**Background**

Children of eight and over enjoy giving a machine its orders and seeing what it does with them. We want a small programmable toy robot in human form, with a head, arms and legs, to join in building play. The child enters a series of arm movements on the robot itself, runs it, watches and improves it. No phone or computer is needed. It will sell as a mid-priced toy, so cost matters, but it must survive rough hands.

**Goals**

- Both arms carry out the programmed movements by themselves, with 20 g in each hand.
- An arm rises through its full swing within 1.5 s.
- The child can also pose the figure by hand, and each pose stays put.
- A lit face and sound respond to the child.
- One charge gives 2 hours of play.

**Constraints**

- Volume: 30,000 robots a year.
- Height at most 310 mm, mass at most 1 kg.
- It stands free with both loaded arms stretched forward. It does not tip when a finger presses its controls with 3 N.
- The hands hold toy tools with round handles of 24 mm diameter.
- Children force joints past their ends. The robot must bear 50 N at a foot, the head or the torso, and 25 N at a hand, and then play on without repair.
- It charges at 5 V from a standard USB-C cable, whose plug body measures up to 12.4 by 6.5 mm.
- Use is indoors and dry.
- It must meet EN 71-1 and EN IEC 62115. The battery may be reached only with a tool, and the screw of its cover must not come loose from the cover.

The designer's answer:

**What a level arm and a rough hand ask**

I place the shoulders 165 mm above the floor and the grip 127 mm from the shoulder. At the lowest spread setting the grip lies 113 mm from the swing axis. An arm is estimated at 98 g with its centre of mass 50 mm out. Level and loaded it asks 0.96 N × 50 mm + 0.2 N × 113 mm = 0.07 N m.

A child's 25 N at the same grip makes 3 N m, about forty times as much. Motors must do the first job, and stops and structure the second.

**Four feet, because the controls are on the chest**

The highest key lies 153 mm above the floor, so 3 N there tips with 0.46 N m. On two feet the robot would weigh about 650 g. With pads 57 mm apart it would resist with 6.4 N × 28.5 mm = 0.18 N m and fall over. It would need soles about 165 mm long, or ballast.

Four splayed legs put the rear pads 81 mm behind the waist axis and resist with 7.9 N × 81 mm = 0.64 N m. Both loaded arms stretched forward move the centre of mass by about 17 mm. The nearest tipping line is 67 mm away. All four legs are built from the same pieces.

**Two motors an arm, the rest by hand**

Shoulder swing and elbow are driven. Spread, wrists, neck, waist and legs are set by hand. A third servo in each arm would power the spread too, but four stalled servos already draw 4 × 0.65 A × 5 V = 13 W. With losses that is 5.2 A from a sagging cell. Six would take 7.8 A, and the cell gives 6 A.

Each drive is a 9 g micro servo, which stalls at 0.18 N m, is rated at 0.09 N m and turns at 120°/s. The shoulder needs 0.07 N m. The elbow needs about 0.04 N m, taking forearm and hand as 60 g at 45 mm.

**A clutch between the child and the gears**

A servo fixed rigidly to the arm would strip its gears under 3 N m. An acetal clutch on each spline therefore presses two sprung teeth into notches, and should let go at 0.12 N m, between the arm's need and the stall. The notches lie half a turn apart. The shoulder moves 150° plus 5° at each end, so a slipped clutch can seat again only where it sat.

Plain journals carry the arm instead of the servo's shaft. The hollow shoulder hub runs in two pairs of ribs whose middles lie 11 mm apart, and the elbow's fork runs on the drum that holds the servo.

**Clicks where friction is too weak**

An O-ring suits the neck, where a 45 mm ring drags with about 0.15 N m. Drag falls with the square of the diameter. Round the spread joint's 8 mm post it would be under 0.01 N m, against the 0.08 N m that a spread arm asks.

There a coil spring presses a ridged acetal ring into grooves. It gives 4.5 N/mm × 3.5 mm = 16 N. On 45° flanks at 8.25 mm radius, with friction 0.15, that holds 16 × 8.25 × 1.35 = 0.18 N m. Friction on keys and thrust face should bring it to 0.26 N m.

The waist uses the same ring. The legs have a larger one for about 0.45 N m, where a quarter of the weight on a toe pad asks 2 N × 46 mm = 0.09 N m.

**The lever that must not be ABS**

The upper arm hangs on a lever that leaves the shoulder ball through a slot, whose ends are the stops. The hand lies 93 mm out along the lever and 87 mm to one side. Pushed fore and aft by 25 N, it bends the lever at the ball's surface with 25 N × (93 − 19) mm = 1.9 N m and twists it with 25 N × 87 mm = 2.2 N m. In a section of 13 by 4.5 mm that is 42 MPa of bending and 31 MPa of shear, together like 68 MPa of tension. ABS yields at about 40 MPa, so the lever is PBT with 30% glass, which breaks at about 130 MPa. Both faces are grooved, so one moulding serves either arm.

Other stops can stay ABS. The elbow's lug takes 25 N × 78 mm / 10.4 mm = 190 N, about 10 MPa in shear, where ABS yields at about 23 MPa. A leg's two lugs share 50 N × 57 mm / 18.25 mm = 156 N, about 6 MPa.

The slot gives an arm five settings over 40° of spread. With one more at the low end, a straight arm could touch a leg when the waist is turned. With one more at either end, an arm there would graze the ear or the back in the last 10° of swing. The clutch would give and the run would end.

**Shells for 30,000 a year**

At this volume injection moulding suits nearly every piece, and the colours come free of paint. Shells are ABS, mostly 1.6 to 2 mm thick, split so that each half draws straight off its core. Most drafts run from 0.6° in fits to 1.5° on the torso's skin. Collars with grooves need two slides each; the halves of head, torso and forearms trap them as they close.

Click rings, clutches and shoulder hubs are acetal. The key mat is pressed silicone, and the claw's liner is TPE. The liner's bore is 24 mm, with a bead 0.2 mm proud to grip the handle. The 18 mm mouth keeps the handle in, so tools slide in endways.

**A torso packed from the back**

The torso is about 123 wide, 100 high and 75 mm deep. The two shoulder servos lie back to back on a cradle. Behind them stand the main board, the speaker and the cell.

The cell holds 2 Ah × 3.7 V = 7.4 Wh, which at 3 W lasts 2.5 hours. Foam leaves it room to swell by 1 mm. Its cover has a captive screw in a brass insert. The well round the USB-C socket is 14 by 8.5 mm and passes the plug's body of 12.4 by 6.5 mm.

Three keys on silicone domes face the child. In the head, a dark grid gives each eye and the smile its own lit room behind a tinted window.

**Leads through moving joints**

The face lead passes through the hollow neck. Each elbow lead lies in a turn round the fork's hub, which tightens as the arm bends. It then loops over the shoulder post and enters the hub through a slit, so its plug can stay on. Nothing crosses the waist.

**Assembly and service**

Legs, base, head and arms are built as units. The base and head are screwed to the torso's back, and each arm's servo is clamped there, so nothing is loose when the chest closes. Six screws from behind open the torso again. The cell comes out without that. Most screws are 2.6 mm, in two lengths.

**Check against the brief**

- Height: met, 280 mm at the crown and about 285 mm at a raised hand, against 310 mm.
- Mass: estimated at 810 g, though adding up the pieces gives nearer 920 g. That is too near 1 kg to count as met on an estimate. To be weighed.
- Programming on the robot, face and sound: provided; to be tested with children.
- 20 g a hand: met by calculation, 0.07 N m against 0.09 N m rated. If the arms exceed their estimate as the whole does, it is 0.08 N m, still within the rating. They are to be weighed.
- Full swing: 150° takes 1.25 s at 120°/s, of 1.5 s allowed. To be tested loaded.
- Poses: missed at shoulder swing and elbow once they are forced; held by calculation at the spread and leg joints, and at the waist, whose upright axis no weight turns. O-ring drag at neck and wrists is to be tested. Shoulder swing and elbow turn by hand only against their servos' gears, whose friction must also hold the pose; to be tested. Forced beyond 0.12 N m, their clutch slips, and the joint can then hang loose until a slow sweep from stop to stop seats it again. That loses the pose, so before release the clutch must be changed to hold more than the arm's 0.07 N m wherever it has slipped to, and still let go at 0.12 N m. Notches all round could hold it, but it could then seat in a wrong one. How the joint finds its place again has to be worked out, and whether the acetal keeps that up is to be tested. The model still has the clutch that can hang loose.
- Two hours: 2.5 by calculation at an estimated 3 W, but no run starts under 3.6 V, which leaves some charge unused. That charge and the draw in play are to be measured.
- Standing and key presses: met by calculation with the feet flat, 17 mm against 67 mm and 0.46 N m against 0.64 N m. Key presses are missed with the rear toes set up by 15°: the heels bear about 38 mm behind the waist axis and resist with only 7.9 N × 38 mm = 0.30 N m. The rear legs need stops that keep their toes down.
- 24 mm handles: they fit; the grip is to be tested.
- 50 N and 25 N: the lever and the lugs worked out above hold. The shells, screws and remaining stops are to be tested.
- USB-C charging: the plug fits; charging is to be tested.
- EN 71-1 and EN IEC 62115: the cover needs a screwdriver and keeps its screw; the rest is to be tested.
- Indoors and dry: met, as that use asks for no seals.
- Cost: not costed. The 52 different moulded pieces are the main burden.

Some weak spots remain. The arms must finish what the child has programmed, so their way past legs, ears and back is to be checked over the whole swing, at every click and with the waist turned. Where an arm touches, the clutch gives and the run ends. The clutch's release depends on its grease, so it must be measured both fresh and worn dry. Set spread and waist joints keep about 1° of play.

design.py (build123d, millimetres) builds the pieces and their assembly, and ends with product, the parts list, where each made piece names the folder of its shop programs. Its other words: bodies: what moves as one, the first standing still; joins: how the copies of a body hold; joints: a tree, each at 0 in the pose drawn; flexible: thin and springy; stops: copies that meet at the end of a range; followers: pushed along until they touch; springs: their two ends; cables: drawn only; order: each copy with the way it comes from, and how far; show: about six seconds of the product at work; bends: pressed aside as the other moves; yearly: how many are made in a year; spec: the ratings, loads, sizes and flows of such a product; drives: what moves each axis; tools: tool points with their payload. Part 1 of 4:

FILE: design.py
import math
from functools import cache

from build123d import *


X, Y, Z = Vector(1, 0, 0), Vector(0, 1, 0), Vector(0, 0, 1)
ORIGIN = Vector(0, 0, 0)
FRONT, REAR = -1, 1
LEFT, RIGHT = 1, -1

# ---- Mouldings in general
WALL, LIMB_WALL, RIB = 2.0, 1.6, 1.6
DRAFT, RIB_DRAFT, FIT_DRAFT, SKIN_DRAFT = 1.0, 0.8, 0.6, 1.5
PLAY = 0.15  # a side, in journals and seats
GAP = 0.3  # between shells that pass each other
LIP_HIGH, LIP_THICK = 1.5, 0.95
LINE_WIDE, LINE_DEEP, PANEL_PROUD = 0.5, 0.2, 0.4  # engraved lines, raised panels
LEAD_IN = 0.4
HAND, HAND_AT_CLAW = 50, 25  # newtons of a child's hand that joints bear at their stops: at a toe, head or torso; at a claw, three times the robot's weight
# Journals, detents, clutches and O-rings are greased.

# ---- Thread-forming screws 2.6 and 2, their bosses and wells
SCREW_D, PILOT_D, CLEAR_D, BOSS_D = 2.6, 2.15, 2.9, 5.5
WELL_D, WELL_BORE, WELL_FLOOR, SPIGOT = 8.2, 5.6, 1.8, 0.8
SMALL_SCREW_D, SMALL_PILOT_D = 2.0, 1.65

# ---- Click joints: a spring presses a ridged ring into grooves; the ring's two forked ears slide on keys outside the grooves
# The torques are with friction 0.15 on ridges, keys and thrust face; the ring would bind only from 0.45.
POST_D, POST_NECK_D, POST_SHOULDER = 8.0, 5.5, 3.0  # above its shoulder the post guides the sleeve of the spring's seat
RIDGE_HIGH, RIDGE_COUNT = 0.5, 12
SMALL_TEETH = (7.0, 9.5, 36)  # inner radius, outer radius, grooves: a click each 10 degrees, 0.26 N m; a spread arm with its load asks 0.08
LARGE_TEETH = (13.5, 16.0, 48)  # a click each 7.5 degrees, 0.45 N m; the weight on a toe asks 0.1
SMALL_KEYS, LARGE_KEYS = (11.0, 14.2), (17.0, 19.5)  # inner and outer radius
CLICK_KEY, CLICK_KEY_HIGH, CLICK_KEY_PLAY, PRONG = 2.4, 3.6, 0.1, 2.0  # the play, a side, leaves a set joint 1 degree, a leg 0.7
RING_THICK, RING_LIFT = 2.0, 0.8
SPRING_WIRE, SPRING_D, SPRING_COILS, SPRING_FREE, SPRING_FITTED = 1.0, 10.6, 2.5, 10.0, 6.5  # presses with 16 N, with 18 N on the crests
SPRING_SEAT_D = 13.4
CLICK_STACK = RING_THICK + SPRING_FITTED
POST_HIGH, POST_PILOT = CLICK_STACK + SPIGOT, 11.0  # the screw bites while the spring is still slack, and draws it down

# ---- 9 g micro servo, SG90 size: 0.18 N m at stall
SERVO_NEAR, SERVO_FAR, SERVO_WIDE, SERVO_HIGH = 5.9, 16.6, 12.0, 22.5
SERVO_GEAR_TOP, SERVO_LUG_AT, SERVO_LUG_THICK, SERVO_LUG_LONG = 26.5, 16.0, 2.4, 4.7
SERVO_HOLES = (-8.3, 19.1)
SPLINE_D, SPLINE_ROOT, SPLINE_TEETH, SPLINE_HIGH = 4.8, 4.3, 20, 3.2
SERVO_RATED, SERVO_SPEED = 0.09, 120

# ---- Slip clutch: two sprung arms press in their notches, bend 0.45 and let go at 0.12 N m either way
# Their two notches lie half a turn apart, further than a joint can move, so a slipped clutch seats again only where it sat.
CLUTCH_AT, CLUTCH_THICK, CLUTCH_HUB_D = SERVO_GEAR_TOP + 0.2, 4.0, 7.6
CLUTCH_R, CLUTCH_TOOTH, CLUTCH_ARM = 7.3, 0.6, (1.0, 1.6)  # the arm's thickness at tail and root
CLUTCH_PRELOAD = 0.1  # by so much a seated tooth bends its arm; the clutch is drawn as moulded
CLUTCH_TAIL, CLUTCH_SWEEP, CLUTCH_SPOKE = 13, 75, 40  # degrees from the tooth to the tail and to the root; of the spoke
# Pushed toward its root, a curved arm digs in, so that flank of its tooth is shallow and the other steep
CLUTCH_FLANKS = (23.0, 75.0)
CUP_CAM = (-55, -22, 10, 45)  # degrees at which a notch's cam rises, levels out, falls and ends; off the cams the arms lie slack
CUP_D, CLUTCH_SLIP = 19.0, 0.12

# ---- Yellow caps: diameter and height. The large ones snap in; the others are cemented by a spigot of that diameter and length
EAR_CAP, LEG_CAP, ELBOW_CAP, SMALL_CAP = (29.0, 3.4), (25.0, 2.8), (18.0, 2.4, 9.6, 1.2), (9.6, 2.0, 6.4, 2.0)
CAP_PLAY, CAP_SUNK = 0.06, 0.4
SNAP_R, SNAP_LONG, SNAP_WIDE, SNAP_THICK, SNAP_BARB = 9.5, 7.0, 5.0, 1.15, 0.55

# ---- Legs. Origin on the pivot, x along it, the toe toward -y
HIP_Z = 47.0
FRONT_HIP, REAR_HIP = (44.0, -38.0, 37.0), (35.0, 44.0, 144.0)  # x, y, turn about z
LEG_SWING = 15.0
BARREL_R, BARREL_HALF, BAND_HALF = 22.0, 17.5, 6.5
CHEEK_FROM = BAND_HALF + 0.2
HIP_WEB = -BAND_HALF + 1.8
THIGH_HALF, THIGH_HEAD_HALF, THIGH_HEAD = 7.0, 11.0, (25.0, 31.5)
LEG_LUG, CHEEK_WELL = (16.9, 19.6, 7.5), 9.0  # a stop lug: inner radius, outer radius, half its angle
LEG_LUG_TURNS, THIGH_ROOT = (90, 270), 17.3  # the stops lie clear of the thigh, behind which the rim is thick
CHEEK_RIB, CHEEK_RIB_Y = 2.0, 6.2  # ribs tie tab, hub and rim together
LEG_KEY_END, KEY_GUIDE = 11.0, 1.0  # the keys run on between two ribs of the other cheek, and clock it
TAB_X, TAB_HALF, TAB_END, TAB_PILOT = 10.2, 7.5, -31.0, 9.1
SOLE_TOP, SOLE_BOTTOM, SOLE_WALL = -38.0, -46.3, 2.9
SOLE_SEAT = TAB_END - WELL_FLOOR
SOLE_SCREWS = [(TAB_X, 0), (-TAB_X, 0), (13, -36), (-13, -36)]
PADS, PAD_D, PAD_HIGH = [(0, -46), (0, 11)], 10.0, 1.5
# Rows of a loft: place along it, from and to across, from and to in depth, fullness (0.55 is an ellipse)
FOOT_ROWS = [(SOLE_TOP, -28.5, 28.5, -57, 21, 0.74), (-29, -28, 28, -56, 20.5, 0.74), (-21, -25.5, 25.5, -52, 16, 0.72),
             (-14, -20, 20, -45, 4, 0.68), (-10, -11, 11, -35, -14, 0.62)]
TONGUE_ROWS = [(-23, -21, 21, -43, 0, 0.9), (2.5, -14.5, 14.5, -26.5, -8, 0.95)]
FOOT_FACET = (-27.0, 28.0, 16.0, -19.0)  # height and width of its crease, width at the top, its front end
TOE_SEAM = (-29.0, 18.0)  # the line down each side behind the toe cap: its y, and the x from which it runs outward

# ---- Pelvis and waist. Origin on the waist axis at the height of the leg pivots
PELVIS_R, PELVIS_TOP, PELVIS_BOTTOM = 38.5, 19.0, -25.0
HOOD_HALF, HOOD_UP, HOOD_DOWN, HOOD_RIM, HOOD_FULL = 21.5, 25.5, 15.5, 2.6, 0.7
HOOD_MOUTH, HOOD_SLANT, HOOD_ROOT = 16.0, 20.0, 46.0
BELLY_PANEL = (19.0, 20.0, -6.0, 1.3)  # width, height, middle, how proud
PELVIS_SCREWS = [(0, -18), (19, 3), (-19, 3)]
PELVIS_SEAT = -3.0
POCKET_HALF, POCKET_RIB, POCKET_TIE_REACH = BAND_HALF + PLAY, 1.0, 20.0  # ribs box each thigh's head in, and tie the box to the bosses within reach
RING_SCREWS = [(0, 15), (13, -7.5), (-13, -7.5)]
WAIST_RING_R, WAIST_RING_TOP_R, WAIST_RING_HIGH, WAIST_RECESS = 38.0, 31.5, 13.0, 0.6
WAIST_SWING, WAIST_LUG, WAIST_RIB_HIGH = 30.0, (19.3, 23.0, 8.0), 6.0
WAIST_RIB_TURNS, WAIST_KEY_HALF = (60, 90, 120, 240, 270, 300), 8.5  # the ribs stand clear of the click ring's ears
WAIST_TAB, TAB_WIDE = (11.0, 17.0, -41.9), 7.0  # where the collar is screwed to the back, as x, y, z of the torso
WAIST_R, WAIST_BAND, WAIST_GROOVE_R, WAIST_FLANGE_R = 28.5, 5.8, 24.0, 27.0
WAIST_Z = HIP_Z + PELVIS_TOP + WAIST_RING_HIGH - WAIST_RECESS
COLLAR_GROOVE, COLLAR_FLANGE, COLLAR_KEY = 2.6, 1.8, 4.0

# ---- Torso. Origin in its middle; places on it are (x, z)
TORSO_Z = 135.0
TORSO_CORNERS = [(36.0, -51.5), (63.0, 1.5), (41.0, 48.5)]
TORSO_CORNER_R, TORSO_EDGE_R = 14.0, 4.0
TORSO_DEPTH = {FRONT: 40.5, REAR: 34.0}
TORSO_BEVEL = {FRONT: 9.5, REAR: 8.0}
TORSO_TOP = TORSO_CORNERS[2][1]
SIDE_PANEL = (34.0, -25.0, 13.0)  # on the lower flanks: height, from, to
TORSO_SCREWS = [(s * x, z, deep) for x, z, deep in ((23.1, 41.7, 15.0), (44, 11.5, 20.5), (35, -36, 17.5)) for s in (LEFT, RIGHT)]  # x, z, depth of the pilot
TORSO_SEAT, BOSS_TIE = -18.0, 1.0  # the chest's bosses are short, cored to the wall and tied to it by thin ribs
KEY_FLATS, KEY_CORNER_R, KEY_PROUD, KEY_TRAVEL, KEY_PLAY, KEY_RING_R = 30.0, 4.0, 1.8, 1.4, 0.25, 5.5
KEYS = [(0, 17.7), (20, -11.8), (-20, -11.8)]
BOARD_THICK = 1.6
KEY_BOARD_Y = -32.0
KEY_BOARD = [(9, -31), (38, -24), (38, -8), (27, 17), (9, 36)]  # half of its outline
KEY_SCREWS = [(0, -2.6), (23, 13), (-23, 13), (0, -26.5)]
MAT_THICK, DOME_D, DOME_HIGH, SWITCH_HIGH = 1.0, 13.0, 5.0, 1.5
MAIN_BOARD_Y = 15.7  # its rear face
MAIN_BOARD = [(37, -30), (44, -20), (44, 5)]
MAIN_SCREWS = [(33.5, -25.5), (-33.5, -25.5), (33.5, 1), (-33.5, 1)]
USB_AT, SWITCH_AT = (37.5, -12.5), (-37.5, -12.5)
USB_SHELL, USB_HIGH, USB_HOLE, PORT_WELL = (3.2, 8.9), 9.3, (3.6, 9.4), (8.5, 14.0)  # USB-C receptacle, and room for its plug
SWITCH_BODY, SWITCH_LEVER, SWITCH_TRAVEL, SWITCH_WELL_Y = (4.3, 8.6, 4.7), (2.0, 12.0), 2.0, 28.2
SWITCH_LUGS = (8.2, 1.5)  # their span and holes
LAMP_AT, LAMP_D, LAMP_SPACER = (40.5, -0.5), 3.0, (4.0, 13.0)  # the charge lamp, a 3 mm LED
CELL = (52.0, 10.3, 34.5)  # lithium polymer 103450 with its protection board and tape
BAY, BAY_Z, BAY_FLOOR, BAY_SIDE, COVER_THICK = (60.6, 35.5), -20.0, 19.9, 1.8, 1.8
COVER_SCREW, COVER_SEAT, COVER_TABS, COVER_TAB = (0, 3.0), 30.0, (18, -18), (8.0, 1.8)
# The cover's screw is captive, as EN IEC 62115 asks: its M2.5 thread passes a tapped hole in the cover, in which its neck then turns free, and goes into a brass insert
CAPTIVE_D, CAPTIVE_LONG, CAPTIVE_NECK, INSERT_D, INSERT_LONG, INSERT_WELL_D = 2.5, 8.0, (1.9, 5.0), 3.5, 4.0, 5.0
INSERT_Y = COVER_SEAT + WELL_FLOOR - CAPTIVE_NECK[1]
CELL_X, CELL_RIBS, CELL_PLUG_WINDOW = 3.5, 16.0, (6.6, 15.8)  # the cell's plug stands beside it in the bay, and is pushed home before the cell is laid in
FOAM, FOAM_CORNER_R = (40.0, 24.0, 3.0), 2.0  # squeezed to 2 over a new cell, which may swell by 1
SPEAKER_D, SPEAKER_RIM, SPEAKER_DEEP, SPEAKER_Z, SPEAKER_SCREW_X = 28.0, 2.5, 5.5, 22.5, 19.5
SPEAKER_CLAMP_HIGH = 4.0
SPEAKER_SLOTS = [(-8, 12), (-4, 18), (0, 20), (4, 18), (8, 12)]  # height and length
CRADLE_Y, CRADLE_SCREWS = SERVO_WIDE / 2, [(0, 40), (26, 11.5), (-26, 11.5)]  # the first holds the neck collar too
SERVO_X = 0.2
CLAMP_FINGER = (30.2, 16.0)  # of a shoulder servo's clamp: reach and width. It keeps the hub in the back's journals until the chest is on
JOURNALS, JOURNAL_DOWN = [(30.6, 32.6), (41.5, 43.7)], {FRONT: 13.0, REAR: 16.0}  # ribs that carry the shoulder hub
PITCH_RANGE, STOP_BEYOND = (-30, 120), 5
# JST PH and XH headers with their plugs: place, ways, pitch, depth, height
PLUGS = {"left shoulder": (12.5, 0.5), "right shoulder": (-12.5, 0.5), "left elbow": (23.5, 0.5), "right elbow": (-23.5, 0.5),
         "face": (0, 0.5), "keys": (12, -25.5), "speaker": (6.7, -7.5), "cell": (-26.5, -13.5)}
SERVO_PLUG, SIGNAL_PLUG, SPEAKER_PLUG, CELL_PLUG = (3, 2.0, 4.5, 8.0), (4, 2.0, 4.5, 8.0), (2, 2.0, 4.5, 8.0), (5, 2.5, 5.8, 9.8)
KEY_PLUG_AT, FACE_PLUG_AT = (0, -17), (0, -12)

# ---- Neck and head. The head's origin lies between the ears; places on it are (x, z)
HEAD_Z = 226.8
NECK_Z = TORSO_Z + TORSO_TOP - 0.7
NECK_R, NECK_BAND, NECK_SWING = 25.0, 8.0, 45.0
NECK_FOOT_R, NECK_FOOT_FLANGE_R = 16.0, 18.5
NECK_JOURNAL_R, NECK_JOURNAL, NECK_FLANGE_R, NECK_LUG_R, NECK_LUG_HIGH = 23.6, 4.0, 26.0, 29.0, 3.2
NECK_RING, WRIST_RING = (45.0, 1.5), (20.0, 1.5)  # O-rings of 50 Shore, squeezed 17%, which drag with 0.15 and 0.04 N m
HEAD_ROWS = {FRONT: [(0, -60, 60, -39.5, 45, 0.78), (12, -59, 59, -39, 44, 0.78), (24, -56, 56, -38, 41, 0.78),
                     (33, -51, 51, -35.5, 36.5, 0.78), (39, -45, 45, -31.5, 31.5, 0.8)],
             REAR: [(0, -60, 60, -39.5, 45, 0.78), (11, -59.3, 59.3, -39, 44.3, 0.78), (23, -56.5, 56.5, -37, 42, 0.76),
                    (33, -49, 49, -31.5, 36.5, 0.73), (40, -35, 35, -21.5, 26.5, 0.69), (43, -16, 16, -8, 13, 0.62)]}
FACE_Y, FACE_R = -38.7, 500.0  # the face bulges as a sphere
WINDOW_CORNERS, WINDOW_CORNER_R = [(27.5, -26.2), (39.5, -13.5), (39.5, 15), (28, 26.8)], 11.0
WINDOW_LAP, WINDOW_THICK, BEZEL = 1.6, 1.5, 1.6
GRID_Y, FACE_BOARD_Y, PIXEL_PROUD = -32.2, -26.0, 2.2
EYE_PLATE, SMILE_PLATE, SMILE_PLATE_Z, DIFFUSER_THICK, LAMP_WALL = (20.0, 20.0), (22.0, 12.0), -15.5, 1.4, 1.3  # each shape is lit in a walled room of its own
FACE_BOARD, FACE_SCREWS = [(28, -23), (50, -4), (50, 4), (28, 19)], [(45.5, 0), (-45.5, 0)]
PIXEL, EYE_X, EYE_Z, SMILE_Z = 3.5, 17.5, 2.3, -16.0
HEAD_SCREWS, HEAD_SEAT = [(37, 25), (-37, 25), (36.5, -24), (-36.5, -24)], -13.0
HEAD_RIBS_Y, HEAD_RIBS_Z = 33.0, (-15.5, -3.5, 8.5, 20.5)  # they stiffen the back when the head is wrenched against its stop
CHEEK_PAD = [(-33, 50, 13.6), (-31, 54.5, 13.4), (-22, 59, 10.4), (-10, 59.4, 10.6)]  # y, half width, half height
HEAD_PANEL = (-12.0, 20.0, -31.0, 34.0)  # round the ear: from, to, bottom, top
EAR_X, EAR_R, EAR_TOP_R, EAR_HIGH, EAR_NECK_R, EAR_FLANGE_R = 56.0, 21.7, 16.3, 11.0, 18.2, 20.0
CROWN_ROWS = [(33, -25.5, 25.5, -29, 36, 0.94), (41, -25.2, 25.2, -28, 35, 0.94), (45.5, -24, 24, -23, 30, 0.94),
              (50, -21.5, 21.5, -13.5, 20, 0.92), (53.2, -16, 16, -1, 7, 0.8)]
CROWN_TAB = (28.5, 8.0)  # reach, half length

# ---- Arms, as on the left. Origin of ball and upper arm: the shoulder's centre
SHOULDER_X, SHOULDER_Z = 65.0, 165.0
BALL_R, BALL_HALF, BALL_NECK_R, BALL_NECK, BALL_DISH_R, BALL_LINE_R = 19.0, 16.5, 13.0, 21.0, 8.0, 13.0
BALL_WALL = 2.6  # of the sphere, whose slot stops the lever
HUB_FROM, HUB_SHAFT_D, HUB_BORE, HUB_FLANGE_D = 27.2, 14.0, 7.0, 17.0
HUB_WINDOW, HUB_SLIT = 4.2, 1.9  # the elbow's lead is laid in through the slit with its plug on
HUB_LUG_R, HUB_LUG_WIDE, HUB_LUG_FROM = 11.7, 8.0, 36.2
HUB_SQUARE, HUB_HEAD, HUB_HEAD_SPAN, HUB_END = 12.0, 15.0, (46.1, 49.3), 51.2
TILT_RANGE = (17.0, 57.0)  # of the elbow's axis from level; the upper arm hangs 17 degrees further out. A click more at either end would let it touch a leg, an ear or the back
LEVER_THICK, LEVER_R, LEVER_WIDE, LEVER_REACH, LEVER_EYES = 4.5, 10.6, 13.0, 24.6, (-9.5, -46.5)
LEVER_FACE, LEAD_SLOT = 1.5, (38.0, 2.2)  # the side that the click ring lies on; half the angle and the width of the lead's way beside it
LEVER_Y = {FRONT: LEVER_FACE - LEVER_THICK, REAR: LEVER_FACE}
LEVER_ANGLE = -sum(TILT_RANGE) / 2
ELBOW = Vector(22.0, -4.0, -47.0)
CUFF_Z = 17.6  # of the upper arm's end, over the elbow
# The fork's flange lies in a box between the cuff's floor and a deck, which gussets tie together
CUFF_FLOOR, CUFF_DECK, FORK_FLANGE, CUFF_GUSSETS = 2.2, 1.1, (2.5, 2.0), (10.5, 19.7, 29.0)
UPPER_PILOTS = (8.0, 10.0)  # cored to the wall
UPPER_ROWS = [(ELBOW.Z + CUFF_Z, 2.5, 39, -15.8, 15.8, 0.8), (-17, -3, 33, -15, 15, 0.74), (-7, -7, 31.5, -16.4, 16.4, 0.66),
              (5, -6, 27, -15.5, 15.5, 0.63), (13, -3, 19.5, -11.5, 11.5, 0.6), (18.5, 2, 9, -4, 4, 0.56)]  # the cuff ends at the second
GUARD_OVAL = (13.0, 12.0, 12.0, 0.7)  # half length, half width, degrees above level, how proud
GUARD_EDGE = [(10, 21), (11.6, 13), (12.4, 2), (9.5, -8), (3.3, -15.3), (-3.5, -21)]  # where the white shell ends on the ball
CUFF_SEAM, CUFF_EDGE_R = ((8.0, -8.0), (17.5, -29.5)), 1.4
# Origin of fork, drum and forearm: on the elbow's axis
ELBOW_R, ELBOW_ENDS, DRUM_HALF, DRUM_TAIL = 14.0, (-19.0, 21.0), 13.1, 24.5
ELBOW_RANGE, ELBOW_DISH_R = (0, 90), 7.3
FORK_SPLIT, FORK_BRIDGE, FORK_NECK, FORK_DEPTH, FORK_TOP = -3.0, (-18.0, 16.5), (-13.0, 8.5), (-4.0, 12.5), 24.7
FORK_SCREW = (1.4, 20.3)  # y, z
FORK_WEB = 7.0  # the outer bridge, which no lead passes, is solid up to this y
ELBOW_STUB, ELBOW_SPIGOT = 3.2, (11.0, 12.05, 1.7)  # the journals that spare the servo's shaft: length; inner radius, outer radius, length
ELBOW_LUG, ELBOW_STOP_ANGLE = (8.8, 12.0, 17.0), 30.0  # inside the stops the lead lies in a turn, like a clock's spring
DRUM_WINDOW, DRUM_RIB, LEAD_COIL_R = (9.0, 5.2), 1.2, 6.5  # the window passes the servo's PH plug, 7.8 by 4.5
ELBOW_SERVO_X = -11.4
BULKHEADS = (-15.0, -22.8)
FOREARM_LONG = 50.0
FOREARM_ROWS = [(-FOREARM_LONG, -20.5, 20.5, -16.8, 20, 0.58), (-47, -23.5, 23.5, -19.2, 23, 0.58), (-38, -23.8, 23.8, -18.8, 23.5, 0.6),
                (-24, -21.5, 21.5, -15.5, 20.5, 0.66), (-4.6, -19.5, 19.5, -13.5, 16.3, 0.72)]
PLATE, PLATE_HALF, PLATE_EDGE_R = [(-4.6, -17.1), (-42.0, -18.3)], 12.0, 3.0  # z and y of its ends
PLATE_ARC = (-45.0, 13.0)  # middle and radius of the line on the forearm's plate
PLATE_SEAM = (13.0, -34.0, -44.5)  # lines run on from the plate's sides to the wrist: their x, the z where they start, and that of the line across
FOREARM_SCREWS = [(13.5, -30.5), (-13.5, -30.5)]
# Origin of the wrist collar: the forearm's end; of the claw: the middle of its grip
WRIST_R, WRIST_HIGH, WRIST_SWING, WRIST_LINE = 16.0, 3.4, 90.0, 1.3
WRIST_JOURNAL_R, WRIST_JOURNAL, WRIST_FLANGE_R, WRIST_LUG = 11.1, 10.4, 13.0, (6.0, 16.0)
NOSE, NOSE_HEAD, NOSE_LONG = 9.0, 13.0, 4.2
GRIP = 78.0  # from the elbow
CLAW_R, CLAW_HALF, CLAW_BORE_R, CLAW_MOUTH, CLAW_TIP, CLAW_TIP_X, CLAW_EDGE_R = 24.0, 11.0, 12.0, 18.0, 15.0, 19.5, 2.5
CLAW_MIDDLE, CLAW_SEAM = 3.0, 19.0  # behind the grip: the middle of its outer arc, and the end of the short line on its back
CLAW_BACK = GRIP - FOREARM_LONG - WRIST_HIGH
LINER_THICK, LINER_HALF, LINER_KEY_ANGLE = 1.5, 10.0, 30.0

# ---- The pose
WAIST_TURN = 10.0
ARM_POSE = {LEFT: (6.0, 17.0, 52.0, 16.0), RIGHT: (5.0, 17.0, 57.0, 2.0)}  # pitch, tilt, elbow, wrist


# ======== Shapes that many pieces use

def slope(degrees):
    return math.tan(math.radians(degrees))


def polar(r, degrees):
    return r * math.cos(math.radians(degrees)), r * math.sin(math.radians(degrees))


def both_sides(half):
    """An outline from its +x half."""
    return [*half, *((-x, *rest) for x, *rest in reversed(half))]


def upright(y):
    """The plane at y on which a sketch's (x, y) is (x, z); it faces the front."""
    return Plane.XZ.offset(-y)


def rod(at, way, long, d, draft=0.0):
    """A cylinder of diameter d at its start; with draft it widens along the way."""
    plane = Plane(origin=at, z_dir=way)
    return Solid.make_cone(d / 2, d / 2 + long * slope(draft), long, plane) if draft else Solid.make_cylinder(d / 2, long, plane)


def slab(xs, ys, zs, way=None, draft=FIT_DRAFT):
    """A box; with a way, it has these sizes where it starts and widens along the way."""
    spans = [sorted(span) for span in (xs, ys, zs)]
    if way is None:
        return Solid.make_box(*(b - a for a, b in spans), Plane([a for a, _ in spans]))
    k = max(range(3), key=lambda i: abs(tuple(way)[i]))
    start, end = spans[k][::round(tuple(way)[k])]
    (u0, u1), (v0, v1) = spans[:k] + spans[k + 1:]
    ends = []
    for at, more in ((start, 0), (end, abs(end - start) * slope(draft))):
        corners = [[u0 - more, v0 - more], [u1 + more, v0 - more], [u1 + more, v1 + more], [u0 - more, v1 + more]]
        ends.append(Wire.make_polygon([(*c[:k], at, *c[k:]) for c in corners]))
    return Solid.make_loft(ends, ruled=True)


def about(middle, size):
    return middle - size / 2, middle + size / 2


def outline(points, radius=0.0, more=0.0):
    """A polygon; a third number on a point rounds that corner, radius rounds all; more offsets it."""
    with BuildSketch() as sketch:
        Polygon(*(p[:2] for p in points), align=None)
        for p in points:
            if len(p) > 2 or radius:
                fillet(sketch.vertices().sort_by_distance((*p[:2], 0))[0], p[2] if len(p) > 2 else radius)
        if more:
            offset(amount=more)
    face = sketch.face()
    return face if face.normal_at().Z > 0 else -face


def turned(profile):
    """A profile of (radius, z) or (radius, z, corner radius), revolved about z."""
    with BuildPart() as part:
        revolve(Plane.XZ * outline(profile), Axis.Z)
    return part.solid()


def prism(face, plane, long, draft=0.0):
    """A face raised along the plane's normal; with draft it narrows."""
    with BuildPart() as part:
        extrude(plane * face, long, dir=plane.z_dir, taper=draft)
    return part.solid()


def sector(r0, r1, a0, a1, z0, z1):
    """Part of a ring about z."""
    return Rot(0, 0, a0) * Solid.revolve(Plane.XZ * outline([(r0, z0), (r1, z0), (r1, z1), (r0, z1)]), a1 - a0, Axis.Z)


def stop_lug(lug, middle, z0, z1):
    r0, r1, half = lug
    return sector(r0, r1, middle - half, middle + half, z0, z1)


def stop_slot(lug, middle, swing, z0, z1):
    """The way of a lug that swings so far to each side."""
    r0, r1, half = lug
    return stop_lug((r0 - GAP, r1 + GAP, half + swing + 0.1), middle, z0, z1)


def oval(z, x0, x1, y0, y1, full, side=0, more=0.0):
    """A section between ellipse and rectangle. With a side, only its half on that side of y = 0, leaning in by the draft."""
    x0, x1, y0, y1 = x0 - more, x1 + more, y0 - more, y1 + more
    x, y = (x0 + x1) / 2, 0 if side else (y0 + y1) / 2
    edges = []
    for b in {0: (y0, y1), -1: (y0,), 1: (y1,)}[side]:
        for a in (x0, x1):
            lean = math.copysign(abs(side) * full * (b - y) * slope(2 * SKIN_DRAFT), a - x)
            edges.append(Edge.make_bezier((a, y, z), (a - lean, y + full * (b - y), z), (x + full * (a - x), b, z), (x, b, z)))
    return Wire(edges + [Edge.make_line((x0, 0, z), (x1, 0, z))] * abs(side))


def even(rows, count):
    """Rows at even steps, on curves that pass through the given ones and never overshoot them."""
    steps = [math.hypot(b[0] - a[0], max(abs(v - u) for u, v in zip(a[1:5], b[1:5]))) for a, b in zip(rows, rows[1:])]
    rates = [[(v - u) / h for u, v in zip(a, b)] for a, b, h in zip(rows, rows[1:], steps)]
    slopes = [rates[0], *([2 * p * q / (p + q) if p * q > 0 else 0 for p, q in zip(a, b)] for a, b in zip(rates, rates[1:])), rates[-1]]
    out = []
    for i in range(count):
        s, k = i * sum(steps) / (count - 1), 0
        while k < len(steps) - 1 and s > steps[k]:
            s, k = s - steps[k], k + 1
        t, h = s / steps[k], steps[k]
        out.append([(1 + 2 * t) * (1 - t) ** 2 * a + t * (1 - t) ** 2 * h * p + t * t * (3 - 2 * t) * b + t * t * (t - 1) * h * q
                    for a, b, p, q in zip(rows[k], rows[k + 1], slopes[k], slopes[k + 1])])
    return out


def inset(rows, wall, closed):
    """The rows that lie a wall's thickness inside the given ones; closed says which of the two ends have a wall too."""
    out = []
    for k, row in enumerate(rows):
        a, b = rows[max(k - 1, 0)], rows[min(k + 1, len(rows) - 1)]
        falls = [(b[i] - a[i]) / (b[0] - a[0]) * (1 if i % 2 else -1) for i in range(1, 5)]
        mean = sum(falls) / 4
        shift = -closed[0] if k == 0 else closed[1] if k == len(rows) - 1 else mean / math.hypot(1, mean)
        moves = [wall * (math.hypot(1, f) - f * shift) for f in falls]
        out.append((row[0] - wall * shift, row[1] + moves[0], row[2] - moves[1], row[3] + moves[2], row[4] - moves[3], row[5]))
    return out


def body(rows, wall=0.0, closed=(0, 1), side=0, at=Plane.XY, sections=16):
    """A smooth solid through the rows; with a wall, the room inside it. A half's first end has draft where it is closed."""
    rows = even(rows, sections) if len(rows) > 2 else rows
    rows = inset(rows, wall, closed) if wall else rows
    first, *rest = (oval(*row, side) for row in rows)
    return Solid.make_loft([at * wire for wire in (first.rotate(Axis(Z * rows[0][0], X), side * DRAFT * closed[0]), *rest)])


def stack(steps):
    """A collar about z, from steps of (radius, from, to)."""
    return turned([(0, steps[0][1]), *((r, z) for r, *ends in steps for z in ends), (0, steps[-1][2])])


def seat(steps, more=PLAY):
    """Room for such a collar between two shells that meet at y = 0; its shoulders open toward the seam by the draft."""
    with BuildPart() as part:
        for r, z0, z1 in steps:
            reach, opens = r + 1, (r + 1) * slope(FIT_DRAFT)
            lens = outline([(-reach, z0), (0, z0 - opens), (reach, z0), (reach, z1), (0, z1 + opens), (-reach, z1)])
            add(rod(Z * (z0 - 1), Z, z1 - z0 + 2, 2 * (r + more)) & prism(lens, Plane.YZ.offset(-reach), 2 * reach))
    return part.solid()


def boss(at, way, long=45.0):
    """A screw boss from its tip to the wall."""
    return rod(at, way, long, BOSS_D, RIB_DRAFT)


def pilot(at, way, deep, d=PILOT_D):
    """A thread-forming screw's hole, with its lead-in."""
    return Plane(origin=at, z_dir=way) * turned([(0, 0), (d / 2 + LEAD_IN, 0), (d / 2, LEAD_IN), (d / 2 - deep * slope(RIB_DRAFT), deep), (0, deep)])


def well(at, way, long, spigot=SPIGOT, draft=RIB_DRAFT):
    """The column that meets a boss at that point; way leads back to the screw's head."""
    return rod(Vector(at) - way * spigot, way, long + spigot, WELL_D, draft)


def well_bore(at, way, long=70.0, spigot=SPIGOT):
    """Room for the boss's tip, the screw's shank, and its head and driver."""
    socket = [(0, -spigot), (BOSS_D / 2 + PLAY + LEAD_IN / 2, -spigot), (BOSS_D / 2 + PLAY, LEAD_IN - spigot), (BOSS_D / 2 + PLAY, 0)] if spigot else [(0, 0)]
    shank = [(CLEAR_D / 2, 0), (CLEAR_D / 2, WELL_FLOOR), (WELL_BORE / 2, WELL_FLOOR), (WELL_BORE / 2 + long * slope(RIB_DRAFT), long), (0, long)]
    return Plane(origin=at, z_dir=way) * turned(socket + shank)


def ridges(r0, r1, count):
    """Radial V-shaped teeth that stand to both sides of z = 0."""
    tooth = prism(outline([(RIDGE_HIGH, 0), (0, RIDGE_HIGH), (-RIDGE_HIGH, 0), (0, -RIDGE_HIGH)]), Plane.YZ.offset(r0), r1 - r0)
    return [Rot(0, 0, k * 360 / count) * tooth for k in range(count)]


def peg(z0, z1, d, draft=FIT_DRAFT):
    """A round peg about z that narrows from z0 to its chamfered tip at z1."""
    r, back = d / 2 - abs(z1 - z0) * slope(draft), math.copysign(LEAD_IN, z1 - z0)
    return turned([(0, z0), (d / 2, z0), (r, z1 - back), (r - LEAD_IN, z1), (0, z1)])


def socket(z0, z1, d, draft=0.0, lead_in=LEAD_IN):
    """A bore about z from its chamfered mouth at z0; with draft it narrows to d at z1."""
    r = d / 2 + abs(z1 - z0) * slope(draft)
    return turned([(0, z0), (r + lead_in, z0), (r, z0 + math.copysign(lead_in, z1 - z0)), (d / 2, z1), (0, z1)])


def click_post(z0):
    """From z0 the link turns on it. Here and below, z = 0 is the grooved face."""
    return peg(z0, POST_SHOULDER, POST_D) + peg(POST_SHOULDER, POST_HIGH, POST_NECK_D)


def click_keys(radii, z0, z1=CLICK_KEY_HIGH):
    """The two keys, with their size at z = 0 and chamfered tips."""
    r0, r1 = radii
    less = lambda z: z * slope(FIT_DRAFT)
    sections = [(z0, less(z0)), (z1 - 2 * LEAD_IN, less(z1)), (z1, less(z1) + LEAD_IN)]
    key = Solid.make_loft([Pos(0, (r0 + r1) / 2, z) * Wire.make_rect(CLICK_KEY - 2 * off, r1 - r0 - 2 * off) for z, off in sections], ruled=True)
    return [key, Rot(0, 0, 180) * key]


def spring_sleeve():
    """It stands on the spring's seat and guides the spring."""
    return peg(CLICK_STACK, POST_SHOULDER + 0.2, POST_D + 0.3)


def post_socket():
    """Room in that sleeve for the post's neck, and for the screw's shank."""
    return socket(POST_SHOULDER + 0.2, POST_HIGH, POST_NECK_D + 0.15, FIT_DRAFT, 0.3) + rod(Z * POST_HIGH, Z, WELL_FLOOR, CLEAR_D)


def clutch_teeth(bent=0.0):
    """The teeth, with their arms bent in by so much. The shallow flank is a spiral, so that its angle holds all along."""
    tip, root = CLUTCH_R + CLUTCH_TOOTH - bent, CLUTCH_R - 0.05 - bent
    shallow, steep = (math.degrees(math.log(tip / root) / slope(flank)) for flank in CLUTCH_FLANKS)
    corners = [(tip, 0), (root, steep), (root - 0.4, 0), (root - 0.4, -shallow), (root, -shallow), (math.sqrt(root * tip), -shallow / 2)]
    with BuildSketch() as sketch:
        for turn in (0, 180):
            *straight, middle = (polar(r, turn + a) for r, a in corners)
            with BuildLine():
                Polyline(*straight)
                ThreePointArc(straight[-1], middle, straight[0])
            make_face()
    return sketch.faces()


def spiral(start, end):
    """An arc between two places given as (radius, degrees)."""
    return ThreePointArc(polar(*start), polar(*((a + b) / 2 for a, b in zip(start, end))), polar(*end))


def clutch_cup(z0, z1, hand=LEFT):
    """The bore that a clutch sits in, from its chamfered mouth up to its floor: two cams, each with a notch that a tooth presses into."""
    land, clear = CLUTCH_R + PLAY, CLUTCH_R + CLUTCH_TOOTH + 0.05
    places = [(r, turn + a) for turn in (0, 180, 360) for r, a in zip((clear, land, land, clear), CUP_CAM)][:9]
    with BuildSketch() as sketch:
        with BuildLine():
            add([spiral(a, b) for a, b in zip(places, places[1:])])
        make_face()
        add(clutch_teeth(CLUTCH_PRELOAD))
    mouth = turned([(0, z0), (clear + 0.3, z0), (land - 0.1, z0 + 0.8), (0, z0 + 0.8)])
    cup = prism(sketch.face(), Plane.XY.offset(z0), z1 - z0, FIT_DRAFT) + mouth
    return cup if hand == LEFT else cup.mirror(Plane.XZ)


def spline(more=0.0):
    return outline([polar((SPLINE_ROOT if k % 2 else SPLINE_D) / 2 + more, k * 180 / SPLINE_TEETH) for k in range(2 * SPLINE_TEETH)])


def cap_seat(size, at, way):
    """The recess and the bore for a cap, in a face that looks along the way."""
    d, _, spigot, grip = size
    deep = grip + 0.1
    return Plane(origin=at, z_dir=way) * turned([(0, 2), (d / 2 + PLAY, 2), (d / 2 + PLAY, -CAP_SUNK), (spigot / 2, -CAP_SUNK), (spigot / 2, -CAP_SUNK - deep), (0, -CAP_SUNK - deep)])


def snap_ledges(place):
    """What a snapped cap's barbs catch behind. The place lies in the face, and its z looks outward."""
    return [place.offset(-CAP_SUNK) * slab((s * (SNAP_R - 0.1), s * (SNAP_R + RIB)), about(0, SNAP_WIDE), (-SNAP_LONG, -1), Z, RIB_DRAFT) for s in (1, -1)]


def snap_seat(size, place):
    """The recess for a snapped cap, and the windows for its two legs."""
    windows = [slab((s * (SNAP_R - 2), s * SNAP_R), about(0, SNAP_WIDE + 0.6), (-SNAP_LONG - 0.1, 0.1), -Z) for s in (1, -1)]
    return place.offset(-CAP_SUNK) * (rod(ORIGIN, Z, 2, size[0] + 2 * PLAY) + windows)


def on_side(piece, side):
    return piece if side == LEFT else piece.mirror(Plane.YZ)


ALONG_X = Plane.YZ  # what is turned about z comes to lie along x
ALONG_Y = Plane(origin=ORIGIN, x_dir=X, z_dir=Y)
SIDEWAYS = Plane(origin=ORIGIN, x_dir=Z, z_dir=X)  # along x too, for a seat: its seam stays at y = 0


# ======== Pieces that several joints share

def cap_dome(d, high, *_):
    return turned([(0, 0), (d / 2, 0), (d / 2 - 0.1, high - 0.3, 0.55 * high), (0.3 * d, high, d / 4), (0, high)])


def cap_line(size, ring):
    return Pos(0, 0, size[1] - 0.05) * Solid.make_torus(ring, LINE_WIDE / 2 + 0.05)


def cap(size):
    r, grip = (size[2] - CAP_PLAY) / 2, size[3]
    with BuildPart() as part:
        add(cap_dome(*size))
        add(turned([(r - 1.1, 0), (r - 1.1, -grip), (r - LEAD_IN / 2, -grip), (r, LEAD_IN - grip), (r, 0)]))
        add(rod(ORIGIN, Z, 0.4, 2 * (r - 1.1)), mode=Mode.SUBTRACT)
    return part.part


def snap_cap(size, ring, ramp=0.0):
    """Two legs with barbs hold it; with a ramp behind them, a blade prises it off with about 20 N."""
    face, barb, catch = SNAP_R - 0.05, SNAP_R + SNAP_BARB, -SNAP_LONG
    leg = outline([(face - SNAP_THICK, 0), (face, 0), (face, catch - 0.05 + ramp / 4), (barb, catch - 0.05 - ramp), (barb, catch - 0.7), (face - 0.1, catch - 2.2),
                   (face - SNAP_THICK + 0.12, catch - 2.2)])
    leg = prism(leg, upright(SNAP_WIDE), 2 * SNAP_WIDE) & slab((0, 2 * SNAP_R), about(0, SNAP_WIDE - 0.3), (catch - 3, 0), Z, RIB_DRAFT)
    with BuildPart() as part:
        add([cap_dome(*size), leg, Rot(0, 0, 180) * leg])
        add(cap_line(size, ring), mode=Mode.SUBTRACT)
    return part.part


def make_ear_cap():
    return snap_cap(EAR_CAP, ring=10.5)


def make_leg_cap():
    return snap_cap(LEG_CAP, ring=8.5, ramp=0.4)


def make_elbow_cap():
    with BuildPart() as part:
        add(cap(ELBOW_CAP))
        add(cap_line(ELBOW_CAP, ring=6.0), mode=Mode.SUBTRACT)
    return part.part


def make_small_cap():
    return cap(SMALL_CAP)


def click_ring(teeth, keys):
    r0, r1, _ = teeth
    skirt, top, slot = SPRING_D / 2 + 0.3, CLICK_STACK - RING_LIFT, CLICK_KEY + 2 * CLICK_KEY_PLAY
    with BuildSketch() as ears:
        Rectangle(slot + 2 * PRONG, 2 * keys[1])
        Circle(keys[1], mode=Mode.INTERSECT)
        with GridLocations(0, 2 * keys[1], 1, 2):
            Rectangle(slot, 2 * (keys[1] - keys[0] + GAP), mode=Mode.SUBTRACT)
    with BuildPart() as part:
        add(turned([(0, 0), (r1, 0), (r1, RING_THICK), (SPRING_SEAT_D / 2 + 0.1, RING_THICK + 1), (SPRING_SEAT_D / 2, top), (skirt + 0.1, top),
                    (skirt, RING_THICK), (0, RING_THICK)]))
        extrude(ears.sketch, RING_THICK)
        add(ridges(r0 + 0.2, r1 - 0.2, RIDGE_COUNT))
        add(socket(0, RING_THICK, POST_D + 2 * PLAY), mode=Mode.SUBTRACT)
    return part.part


def make_click_ring():
    return click_ring(SMALL_TEETH, SMALL_KEYS)


def make_leg_click_ring():
    return click_ring(LARGE_TEETH, LARGE_KEYS)


def make_spring_cap():
    """The waist spring's seat."""
    with BuildPart() as part:
        add(rod(Z * CLICK_STACK, Z, SPIGOT + WELL_FLOOR, SPRING_SEAT_D, -DRAFT))
        add(spring_sleeve())
        add(post_socket(), mode=Mode.SUBTRACT)
    return part.part


def make_click_spring():
    with BuildPart() as part:
        with BuildSketch():
            Circle(SPRING_D / 2)
            Circle(SPRING_D / 2 - SPRING_WIRE, mode=Mode.SUBTRACT)
        extrude(amount=SPRING_FITTED)
    return part.part


def make_clutch():
    """A dimple marks a tooth; it goes onto the centred servo in line with the middle of the joint's range."""
    (thin, thick), hub, end = CLUTCH_ARM, CLUTCH_HUB_D / 2 - 0.5, CLUTCH_SWEEP + CLUTCH_SPOKE
    with BuildSketch() as arm:
        with BuildLine():
            spiral((CLUTCH_R, -CLUTCH_TAIL), (CLUTCH_R, end))
            Polyline(polar(CLUTCH_R, end), polar(hub, end), polar(hub, CLUTCH_SWEEP), polar(CLUTCH_R - thick, CLUTCH_SWEEP))
            spiral((CLUTCH_R - thick, CLUTCH_SWEEP), (CLUTCH_R - thin, -CLUTCH_TAIL))
            Line(polar(CLUTCH_R - thin, -CLUTCH_TAIL), polar(CLUTCH_R, -CLUTCH_TAIL))
        make_face()
        fillet(arm.vertices().sort_by_distance((*polar(CLUTCH_R - thick, CLUTCH_SWEEP), 0))[0], 1.2)
    with BuildPart() as part:
        with BuildSketch():
            Circle(CLUTCH_HUB_D / 2)
            with PolarLocations(0, 2):
                add(arm.sketch)
            add(clutch_teeth())
        extrude(amount=CLUTCH_THICK)
        add(prism(spline(0.02), Plane.XY, SERVO_GEAR_TOP + SPLINE_HIGH - CLUTCH_AT), mode=Mode.SUBTRACT)
        add(socket(0, 1, SPLINE_ROOT, lead_in=0.6), mode=Mode.SUBTRACT)
        add([rod(ORIGIN, Z, CLUTCH_THICK, 2.2), rod((hub - 0.3, 0, CLUTCH_THICK), -Z, 0.3, 1)], mode=Mode.SUBTRACT)
    return part.part


# ======== Legs, pelvis and waist

def make_hip():
    """The barrel's middle band, with the thigh that the pelvis holds."""
    rim = ALONG_X.offset(BAND_HALF).reverse()
    y0, y1 = THIGH_HEAD
    thigh = [(BARREL_R - 3, THIGH_HALF), (y0, THIGH_HALF), (y0, THIGH_HEAD_HALF), (y1, THIGH_HEAD_HALF)]
    thigh = outline(thigh + [(y, -z) for y, z in reversed(thigh)])
    root = outline([(THIGH_ROOT, -10), (BARREL_R - 3, -10), (BARREL_R - 1, 0), (BARREL_R - 3, 10), (THIGH_ROOT, 10)])
    with BuildPart() as part:
        add(rod((BAND_HALF, 0, 0), -X, 2 * BAND_HALF, 2 * BARREL_R, -DRAFT))
        add(prism(thigh, rim, 2 * BAND_HALF, FIT_DRAFT))
        add(rod((HIP_WEB, 0, 0), X, 2 * BAND_HALF, 2 * (BARREL_R - WALL), DRAFT), mode=Mode.SUBTRACT)
        add(prism(root, rim, BAND_HALF - HIP_WEB + 0.5, FIT_DRAFT))
        add(slab((HIP_WEB, BAND_HALF), (y0 + WALL, y1 - WALL), about(0, 2 * (THIGH_HEAD_HALF - WALL)), X), mode=Mode.SUBTRACT)
        add(slab((HIP_WEB, BAND_HALF), (THIGH_ROOT + 2.5, y0 - 0.5), about(0, THIGH_HALF - 1), X), mode=Mode.SUBTRACT)
        add(ALONG_X * socket(-BAND_HALF, HIP_WEB, POST_D + 2 * PLAY), mode=Mode.SUBTRACT)
        add([ALONG_X.offset(HIP_WEB) * groove for groove in ridges(*LARGE_TEETH)], mode=Mode.SUBTRACT)
        add([ALONG_X * stop_slot(LEG_LUG, turn, LEG_SWING, -BAND_HALF, HIP_WEB) for turn in LEG_LUG_TURNS], mode=Mode.SUBTRACT)
    return part.part


def cheek(side, inside, ribs=()):
    """An end of the leg's barrel, on that side, with its tab for the foot and a hub that reaches in to x = side * inside."""
    out = Plane(origin=ORIGIN, x_dir=Z, z_dir=X * side)
    r, end = BARREL_R, BARREL_HALF
    with BuildPart() as room:
        add(out * turned([(0, CHEEK_FROM), (r - 1.7, CHEEK_FROM), (r - 1.9, end - 6.2, 5.3), (r - 6.7, end - WALL, 1.3), (0, end - WALL)]))
        deep = (side * (CHEEK_FROM + 0.1), side * end)
        ties = [slab(deep, about(s * CHEEK_RIB_Y, CHEEK_RIB), (-r, r), X * side, RIB_DRAFT) for s in (1, -1)]
        add(slab(deep, (-r, r), about(0, CHEEK_RIB), X * side, RIB_DRAFT), mode=Mode.SUBTRACT)
        add([*snap_ledges(out.offset(end)), *ties, *ribs], mode=Mode.SUBTRACT)
    with BuildPart() as part:
        add(out * turned([(0, CHEEK_FROM), (r, CHEEK_FROM), (r - 0.2, end - 5.5, 7), (r - 6, end, 3), (0, end)]))
        add(slab((side * (2 * TAB_X - CHEEK_FROM), side * CHEEK_FROM), about(0, 2 * TAB_HALF - 0.2), (TAB_END + 0.1, 3.5 - r), X * -side))
        add(room.part, mode=Mode.SUBTRACT)
        add([slab((side * (2 * TAB_X - CHEEK_FROM - WALL), side * CHEEK_FROM), (s * BOSS_D / 2, s * (TAB_HALF - WALL - 0.3)), (TAB_END + WALL, -r), X * -side)
             for s in (1, -1)], mode=Mode.SUBTRACT)
        add(rod((side * inside, 0, 0), X * side, end - 1 - inside, SPRING_SEAT_D, RIB_DRAFT))
        add(snap_seat(LEG_CAP, out.offset(end)), mode=Mode.SUBTRACT)
        add(pilot((side * TAB_X, 0, TAB_END), Z, TAB_PILOT), mode=Mode.SUBTRACT)
    return part.part


LEG_POST_TIP, LEG_CLICK = HIP_WEB + POST_HIGH, ALONG_X.offset(HIP_WEB)


def make_post_cheek():
    r0, r1, half = LEG_LUG
    roots = [slab((-CHEEK_FROM, -BARREL_HALF), about(0, 2 * r1 * slope(half)), (s * (r0 - 0.3), s * BARREL_R), -X, RIB_DRAFT) for s in (1, -1)]
    with BuildPart() as part:
        add(cheek(-1, BAND_HALF, roots))
        add(LEG_CLICK * click_post(-BAND_HALF - HIP_WEB))
        add(rod((-BAND_HALF - WALL, 0, 0), -X, BARREL_HALF, CHEEK_WELL, DRAFT), mode=Mode.SUBTRACT)
        add(pilot(X * LEG_POST_TIP, -X, POST_PILOT), mode=Mode.SUBTRACT)
        add([ALONG_X * stop_lug(LEG_LUG, turn, -CHEEK_FROM, HIP_WEB - 0.1) for turn in LEG_LUG_TURNS])
        add([LEG_CLICK * key for key in click_keys(LARGE_KEYS, -0.1, LEG_KEY_END - HIP_WEB)])
    return part.part


def make_screw_cheek():
    guides = [slab((CHEEK_FROM + 0.1, BARREL_HALF), (a * CLICK_KEY / 2, a * (CLICK_KEY / 2 + KEY_GUIDE)), (b * LARGE_KEYS[0], b * BARREL_R), X)
              for a in (1, -1) for b in (1, -1)]
    with BuildPart() as part:
        add(cheek(1, HIP_WEB + CLICK_STACK, guides))
        add(LEG_CLICK * spring_sleeve())
        add(LEG_CLICK * post_socket(), mode=Mode.SUBTRACT)
        add(rod((LEG_POST_TIP + WELL_FLOOR, 0, 0), X, BARREL_HALF, CHEEK_WELL, DRAFT), mode=Mode.SUBTRACT)
    return part.part


def foot_facet(side, wall):
    """The flat that is pared off the shoe's shoulder beside the barrel."""
    z, wide, narrow, front = FOOT_FACET
    rise = wide - narrow
    section = lambda y, more: Wire.make_polygon([(side * (x + more), y, h - 1.4 * wall) for x, h in
                                                 ((wide + 4, z - 4), (narrow, z + rise), (narrow - 4, z + rise + 22), (wide + 4, z + rise + 22))])
    return Solid.make_loft([section(front - 26 - wall, 12), section(front - wall, 0), section(40, 0)], ruled=True)


def barrel(more):
    """The leg's barrel, with so much room round it."""
    r, end = BARREL_R + more, BARREL_HALF + more
    half = [(r - 6 - 0.6 * more, end, 3 + more), (r, end - 5.5 - 0.6 * more, 7 + more)]
    return ALONG_X * turned([(0, end), *half, *((p[0], -p[1], p[2]) for p in reversed(half)), (0, -end)])


def shoe(wall):
    with BuildPart() as part:
        add(body(FOOT_ROWS, wall, sections=32))
        add([foot_facet(side, wall) for side in (LEFT, RIGHT)], mode=Mode.SUBTRACT)
        add(body(TONGUE_ROWS, wall))
        add(barrel(GAP + wall), mode=Mode.SUBTRACT)
    return part.part

def make_foot():
    pocket = 2 * TAB_X - CHEEK_FROM + PLAY
    with BuildPart() as room:
        add(shoe(LIMB_WALL))
        add(slab(about(0, 2 * (pocket + LIMB_WALL)), about(0, 2 * (TAB_HALF + PLAY + LIMB_WALL)), (SOLE_SEAT, 0), Z), mode=Mode.SUBTRACT)
        add([boss((x, y, SOLE_SEAT), Z) for x, y in SOLE_SCREWS[2:]], mode=Mode.SUBTRACT)
    y, x = TOE_SEAM
    with BuildPart() as part:
        add(shoe(0))
        add([slab((s * x, s * 40), about(y, LINE_WIDE), (SOLE_TOP - 1, 0)) - body(FOOT_ROWS, LINE_DEEP, sections=32) - body(TONGUE_ROWS) for s in (1, -1)], mode=Mode.SUBTRACT)
        add(room.part, mode=Mode.SUBTRACT)
        add(slab(about(0, 2 * pocket), about(0, 2 * (TAB_HALF + PLAY)), (TAB_END, 0), Z), mode=Mode.SUBTRACT)
        add([rod((x, y, SOLE_SEAT), Z, 2 * WALL, CLEAR_D) for x, y in SOLE_SCREWS[:2]], mode=Mode.SUBTRACT)
        add([pilot((x, y, SOLE_SEAT), Z, 18) for x, y in SOLE_SCREWS[2:]], mode=Mode.SUBTRACT)
    return part.part


def make_sole():
    plan = FOOT_ROWS[0][1:]
    layer = lambda *steps: Solid.make_loft([oval(z, *plan, more=-less) for z, less in steps], ruled=True)
    floor, top, lip = SOLE_BOTTOM + LIMB_WALL, SOLE_TOP + LIP_HIGH, LIMB_WALL + PLAY + 0.1
    with BuildPart() as part:
        add(layer((SOLE_BOTTOM, 1.6), (SOLE_BOTTOM + 0.4, 0.8), (SOLE_BOTTOM + 1.4, 0.3), (SOLE_TOP, 0)))
        add(layer((SOLE_TOP, lip), (top, lip + 0.1)))
        add(layer((floor, SOLE_WALL + 0.2), (top, SOLE_WALL)), mode=Mode.SUBTRACT)
        add([well((x, y, SOLE_SEAT), -Z, SOLE_SEAT - floor, 0) for x, y in SOLE_SCREWS])
        add([well_bore((x, y, SOLE_SEAT), -Z, spigot=0) for x, y in SOLE_SCREWS], mode=Mode.SUBTRACT)
        add([rod((x, y, floor), Z, 0.8, PAD_D + 3) for x, y in PADS])
        add([rod((x, y, PAD_HIGH - HIP_Z), -Z, PAD_HIGH, PAD_D + 0.4) for x, y in PADS], mode=Mode.SUBTRACT)
    return part.part


HIPS = [Pos(side * x, y, 0) * Rot(0, 0, side * turn) for x, y, turn in (FRONT_HIP, REAR_HIP) for side in (LEFT, RIGHT)]


def bowl(side, wall):
    """The pelvis's round core, above (1) or below (-1) the leg pivots."""
    r = PELVIS_R - wall
    if side > 0:
        return turned([(0, 0), (r, 0), (r - 0.5, PELVIS_TOP - wall), (0, PELVIS_TOP - wall)])
    return turned([(0, 0), (r, 0), (r - 0.6, -12 + 0.35 * wall, 24 - wall), (24 - 0.4 * wall, PELVIS_BOTTOM + wall, 14 - wall), (0, PELVIS_BOTTOM + wall)])


def hood_mouth(behind):
    return Plane(origin=Y * (HOOD_MOUTH + behind), z_dir=(0, 1, slope(HOOD_SLANT)))


def hood(side, wall):
    """The arch round the back of a leg's barrel; its room runs out through the mouth."""
    face = Face(oval(0, -HOOD_HALF, HOOD_HALF, -HOOD_DOWN, HOOD_UP, HOOD_FULL, side, -wall))
    arch = prism(face, upright(HOOD_ROOT), HOOD_ROOT).split(hood_mouth(-bool(wall)), Keep.TOP)
    return arch if wall else arch.fillet(1.8, [e for e in arch.edges() if e.center().Y < 22 and e.geom_type != GeomType.LINE])


def thigh_ribs(side):
    """The pocket that traps a thigh's head; its outer rib shuts the hood."""
    (y0, y1), up = THIGH_HEAD, Z * side
    with BuildPart() as part:
        add(slab(about(0, 2 * (HOOD_HALF - 2)), (y0 - RIB - 0.1, y0 - 0.1), (0, side * HOOD_UP), up))
        add(slab(about(0, 2 * (POCKET_HALF + POCKET_RIB)), (y1 + 0.1, y1 + RIB + 0.1), (0, side * HOOD_UP), up))
        add([slab((s * POCKET_HALF, s * (POCKET_HALF + POCKET_RIB)), (y0 - RIB / 2, y1 + RIB / 2), (0, side * HOOD_UP), up) for s in (LEFT, RIGHT)])
        add(slab(about(0, 2 * BAND_HALF + 0.1), (y0 - 3, y0 + 1), (0, side * (THIGH_HALF + 0.05)), -up), mode=Mode.SUBTRACT)
    return part.part


def pocket_ties(side):
    """Ribs from the pockets' inner corners to the nearest screws. The lower ones end at the wells' seats, clear of the bosses."""
    corners = [(hip * Pos(s * (POCKET_HALF + POCKET_RIB / 2), THIGH_HEAD[1] + 0.1)).position for hip in HIPS for s in (LEFT, RIGHT)]
    spans = [min((Vector(screw) - corner for screw in PELVIS_SCREWS), key=abs) for corner in corners]
    high = (0 if side > 0 else PELVIS_SEAT, side * HOOD_UP)
    return [Plane(origin=corner, x_dir=span, z_dir=Z) * slab((0, span.length), about(0, POCKET_RIB), high, Z * side)
            for corner, span in zip(corners, spans) if span.length < POCKET_TIE_REACH]


def pelvis(side):
    wide, high, middle, proud = BELLY_PANEL
    panel = outline(both_sides([(wide / 2 - 2, middle - high / 2), (wide / 2, middle + high / 2)]), 3)
    with BuildPart() as room:
        add(bowl(side, WALL))
        add([hip * hood(side, HOOD_RIM) for hip in HIPS])
        add([hip * thigh_ribs(side) for hip in HIPS], mode=Mode.SUBTRACT)
        add(pocket_ties(side), mode=Mode.SUBTRACT)
        add(rod(Z * (PELVIS_TOP - WALL), Z, HOOD_UP, 2 * (WAIST_RING_R + WALL), DRAFT), mode=Mode.SUBTRACT)
    with BuildPart() as part:
        add(bowl(side, 0))
        add([hip * hood(side, 0) for hip in HIPS])
        add(bowl(side, -proud) & prism(panel, upright(-20), PELVIS_R))
        add(room.part, mode=Mode.SUBTRACT)
    return part.part


def make_pelvis_top():
    with BuildPart() as part:
        add(pelvis(1))
        add(rod(Z * PELVIS_TOP, Z, HOOD_UP, 2 * (WAIST_RING_R + PLAY), DRAFT), mode=Mode.SUBTRACT)
        add([boss((x, y, PELVIS_SEAT), Z, PELVIS_TOP - PELVIS_SEAT - 1) for x, y in PELVIS_SCREWS])
        add([pilot((x, y, PELVIS_SEAT), Z, 19) for x, y in PELVIS_SCREWS], mode=Mode.SUBTRACT)
        add([rod((x, y, PELVIS_TOP), -Z, WALL, CLEAR_D) for x, y in RING_SCREWS], mode=Mode.SUBTRACT)
    return part.part


def make_pelvis_bottom():
    with BuildPart() as part:
        add(pelvis(-1))
        add([well((x, y, PELVIS_SEAT), -Z, PELVIS_SEAT - PELVIS_BOTTOM) & bowl(-1, WALL / 2) for x, y in PELVIS_SCREWS])
        add([well_bore((x, y, PELVIS_SEAT), -Z) for x, y in PELVIS_SCREWS], mode=Mode.SUBTRACT)
    return part.part


WAIST_GROOVES = Pos(0, 0, WAIST_RING_HIGH - WAIST_RECESS + WALL) * Rot(0, 0, 90)


def make_waist_ring():
    r, top_r, high, deck = WAIST_RING_R, WAIST_RING_TOP_R, WAIST_RING_HIGH, WAIST_RING_HIGH - WAIST_RECESS
    low = deck - WALL - WAIST_RIB_HIGH
    with BuildPart() as part:
        add(turned([(r, 0), (r - 0.3, 6.5, 7), (top_r, high, 2), (WAIST_R + GAP, high), (WAIST_R + GAP, deck), (0, deck), (0, deck - WALL),
                    (top_r - 0.3, deck - WALL, 1), (r - 2.1, 5.7, 5), (r - 1.8, 0)]))
        add([WAIST_GROOVES * solid for solid in (click_post(-WALL), *click_keys(SMALL_KEYS, -WALL))])
        add(rod(Z * low, Z, WAIST_RIB_HIGH + 1, POST_D, DRAFT))
        add([Rot(0, 0, math.degrees(math.atan2(y, x))) * slab((POST_D / 2 - 1, math.hypot(x, y)), about(0, RIB), (low, deck - 1), Z) for x, y in RING_SCREWS])
        add(rod(Z * (deck - 1.5), -Z, deck, POST_D - 4, DRAFT), mode=Mode.SUBTRACT)
        add(WAIST_GROOVES * pilot(Z * POST_HIGH, -Z, POST_PILOT), mode=Mode.SUBTRACT)
        add([boss((x, y, 0), Z, deck - 1) for x, y in RING_SCREWS])
        add([pilot((x, y, 0), Z, 10) for x, y in RING_SCREWS], mode=Mode.SUBTRACT)
        add(stop_slot(WAIST_LUG, 90, WAIST_SWING, deck - WALL, deck), mode=Mode.SUBTRACT)
    return part.part


WAIST_STEPS = [(WAIST_R, 0, WAIST_BAND), (WAIST_GROOVE_R, WAIST_BAND, WAIST_BAND + COLLAR_GROOVE),
               (WAIST_FLANGE_R, WAIST_BAND + COLLAR_GROOVE, WAIST_BAND + COLLAR_GROOVE + COLLAR_FLANGE)]
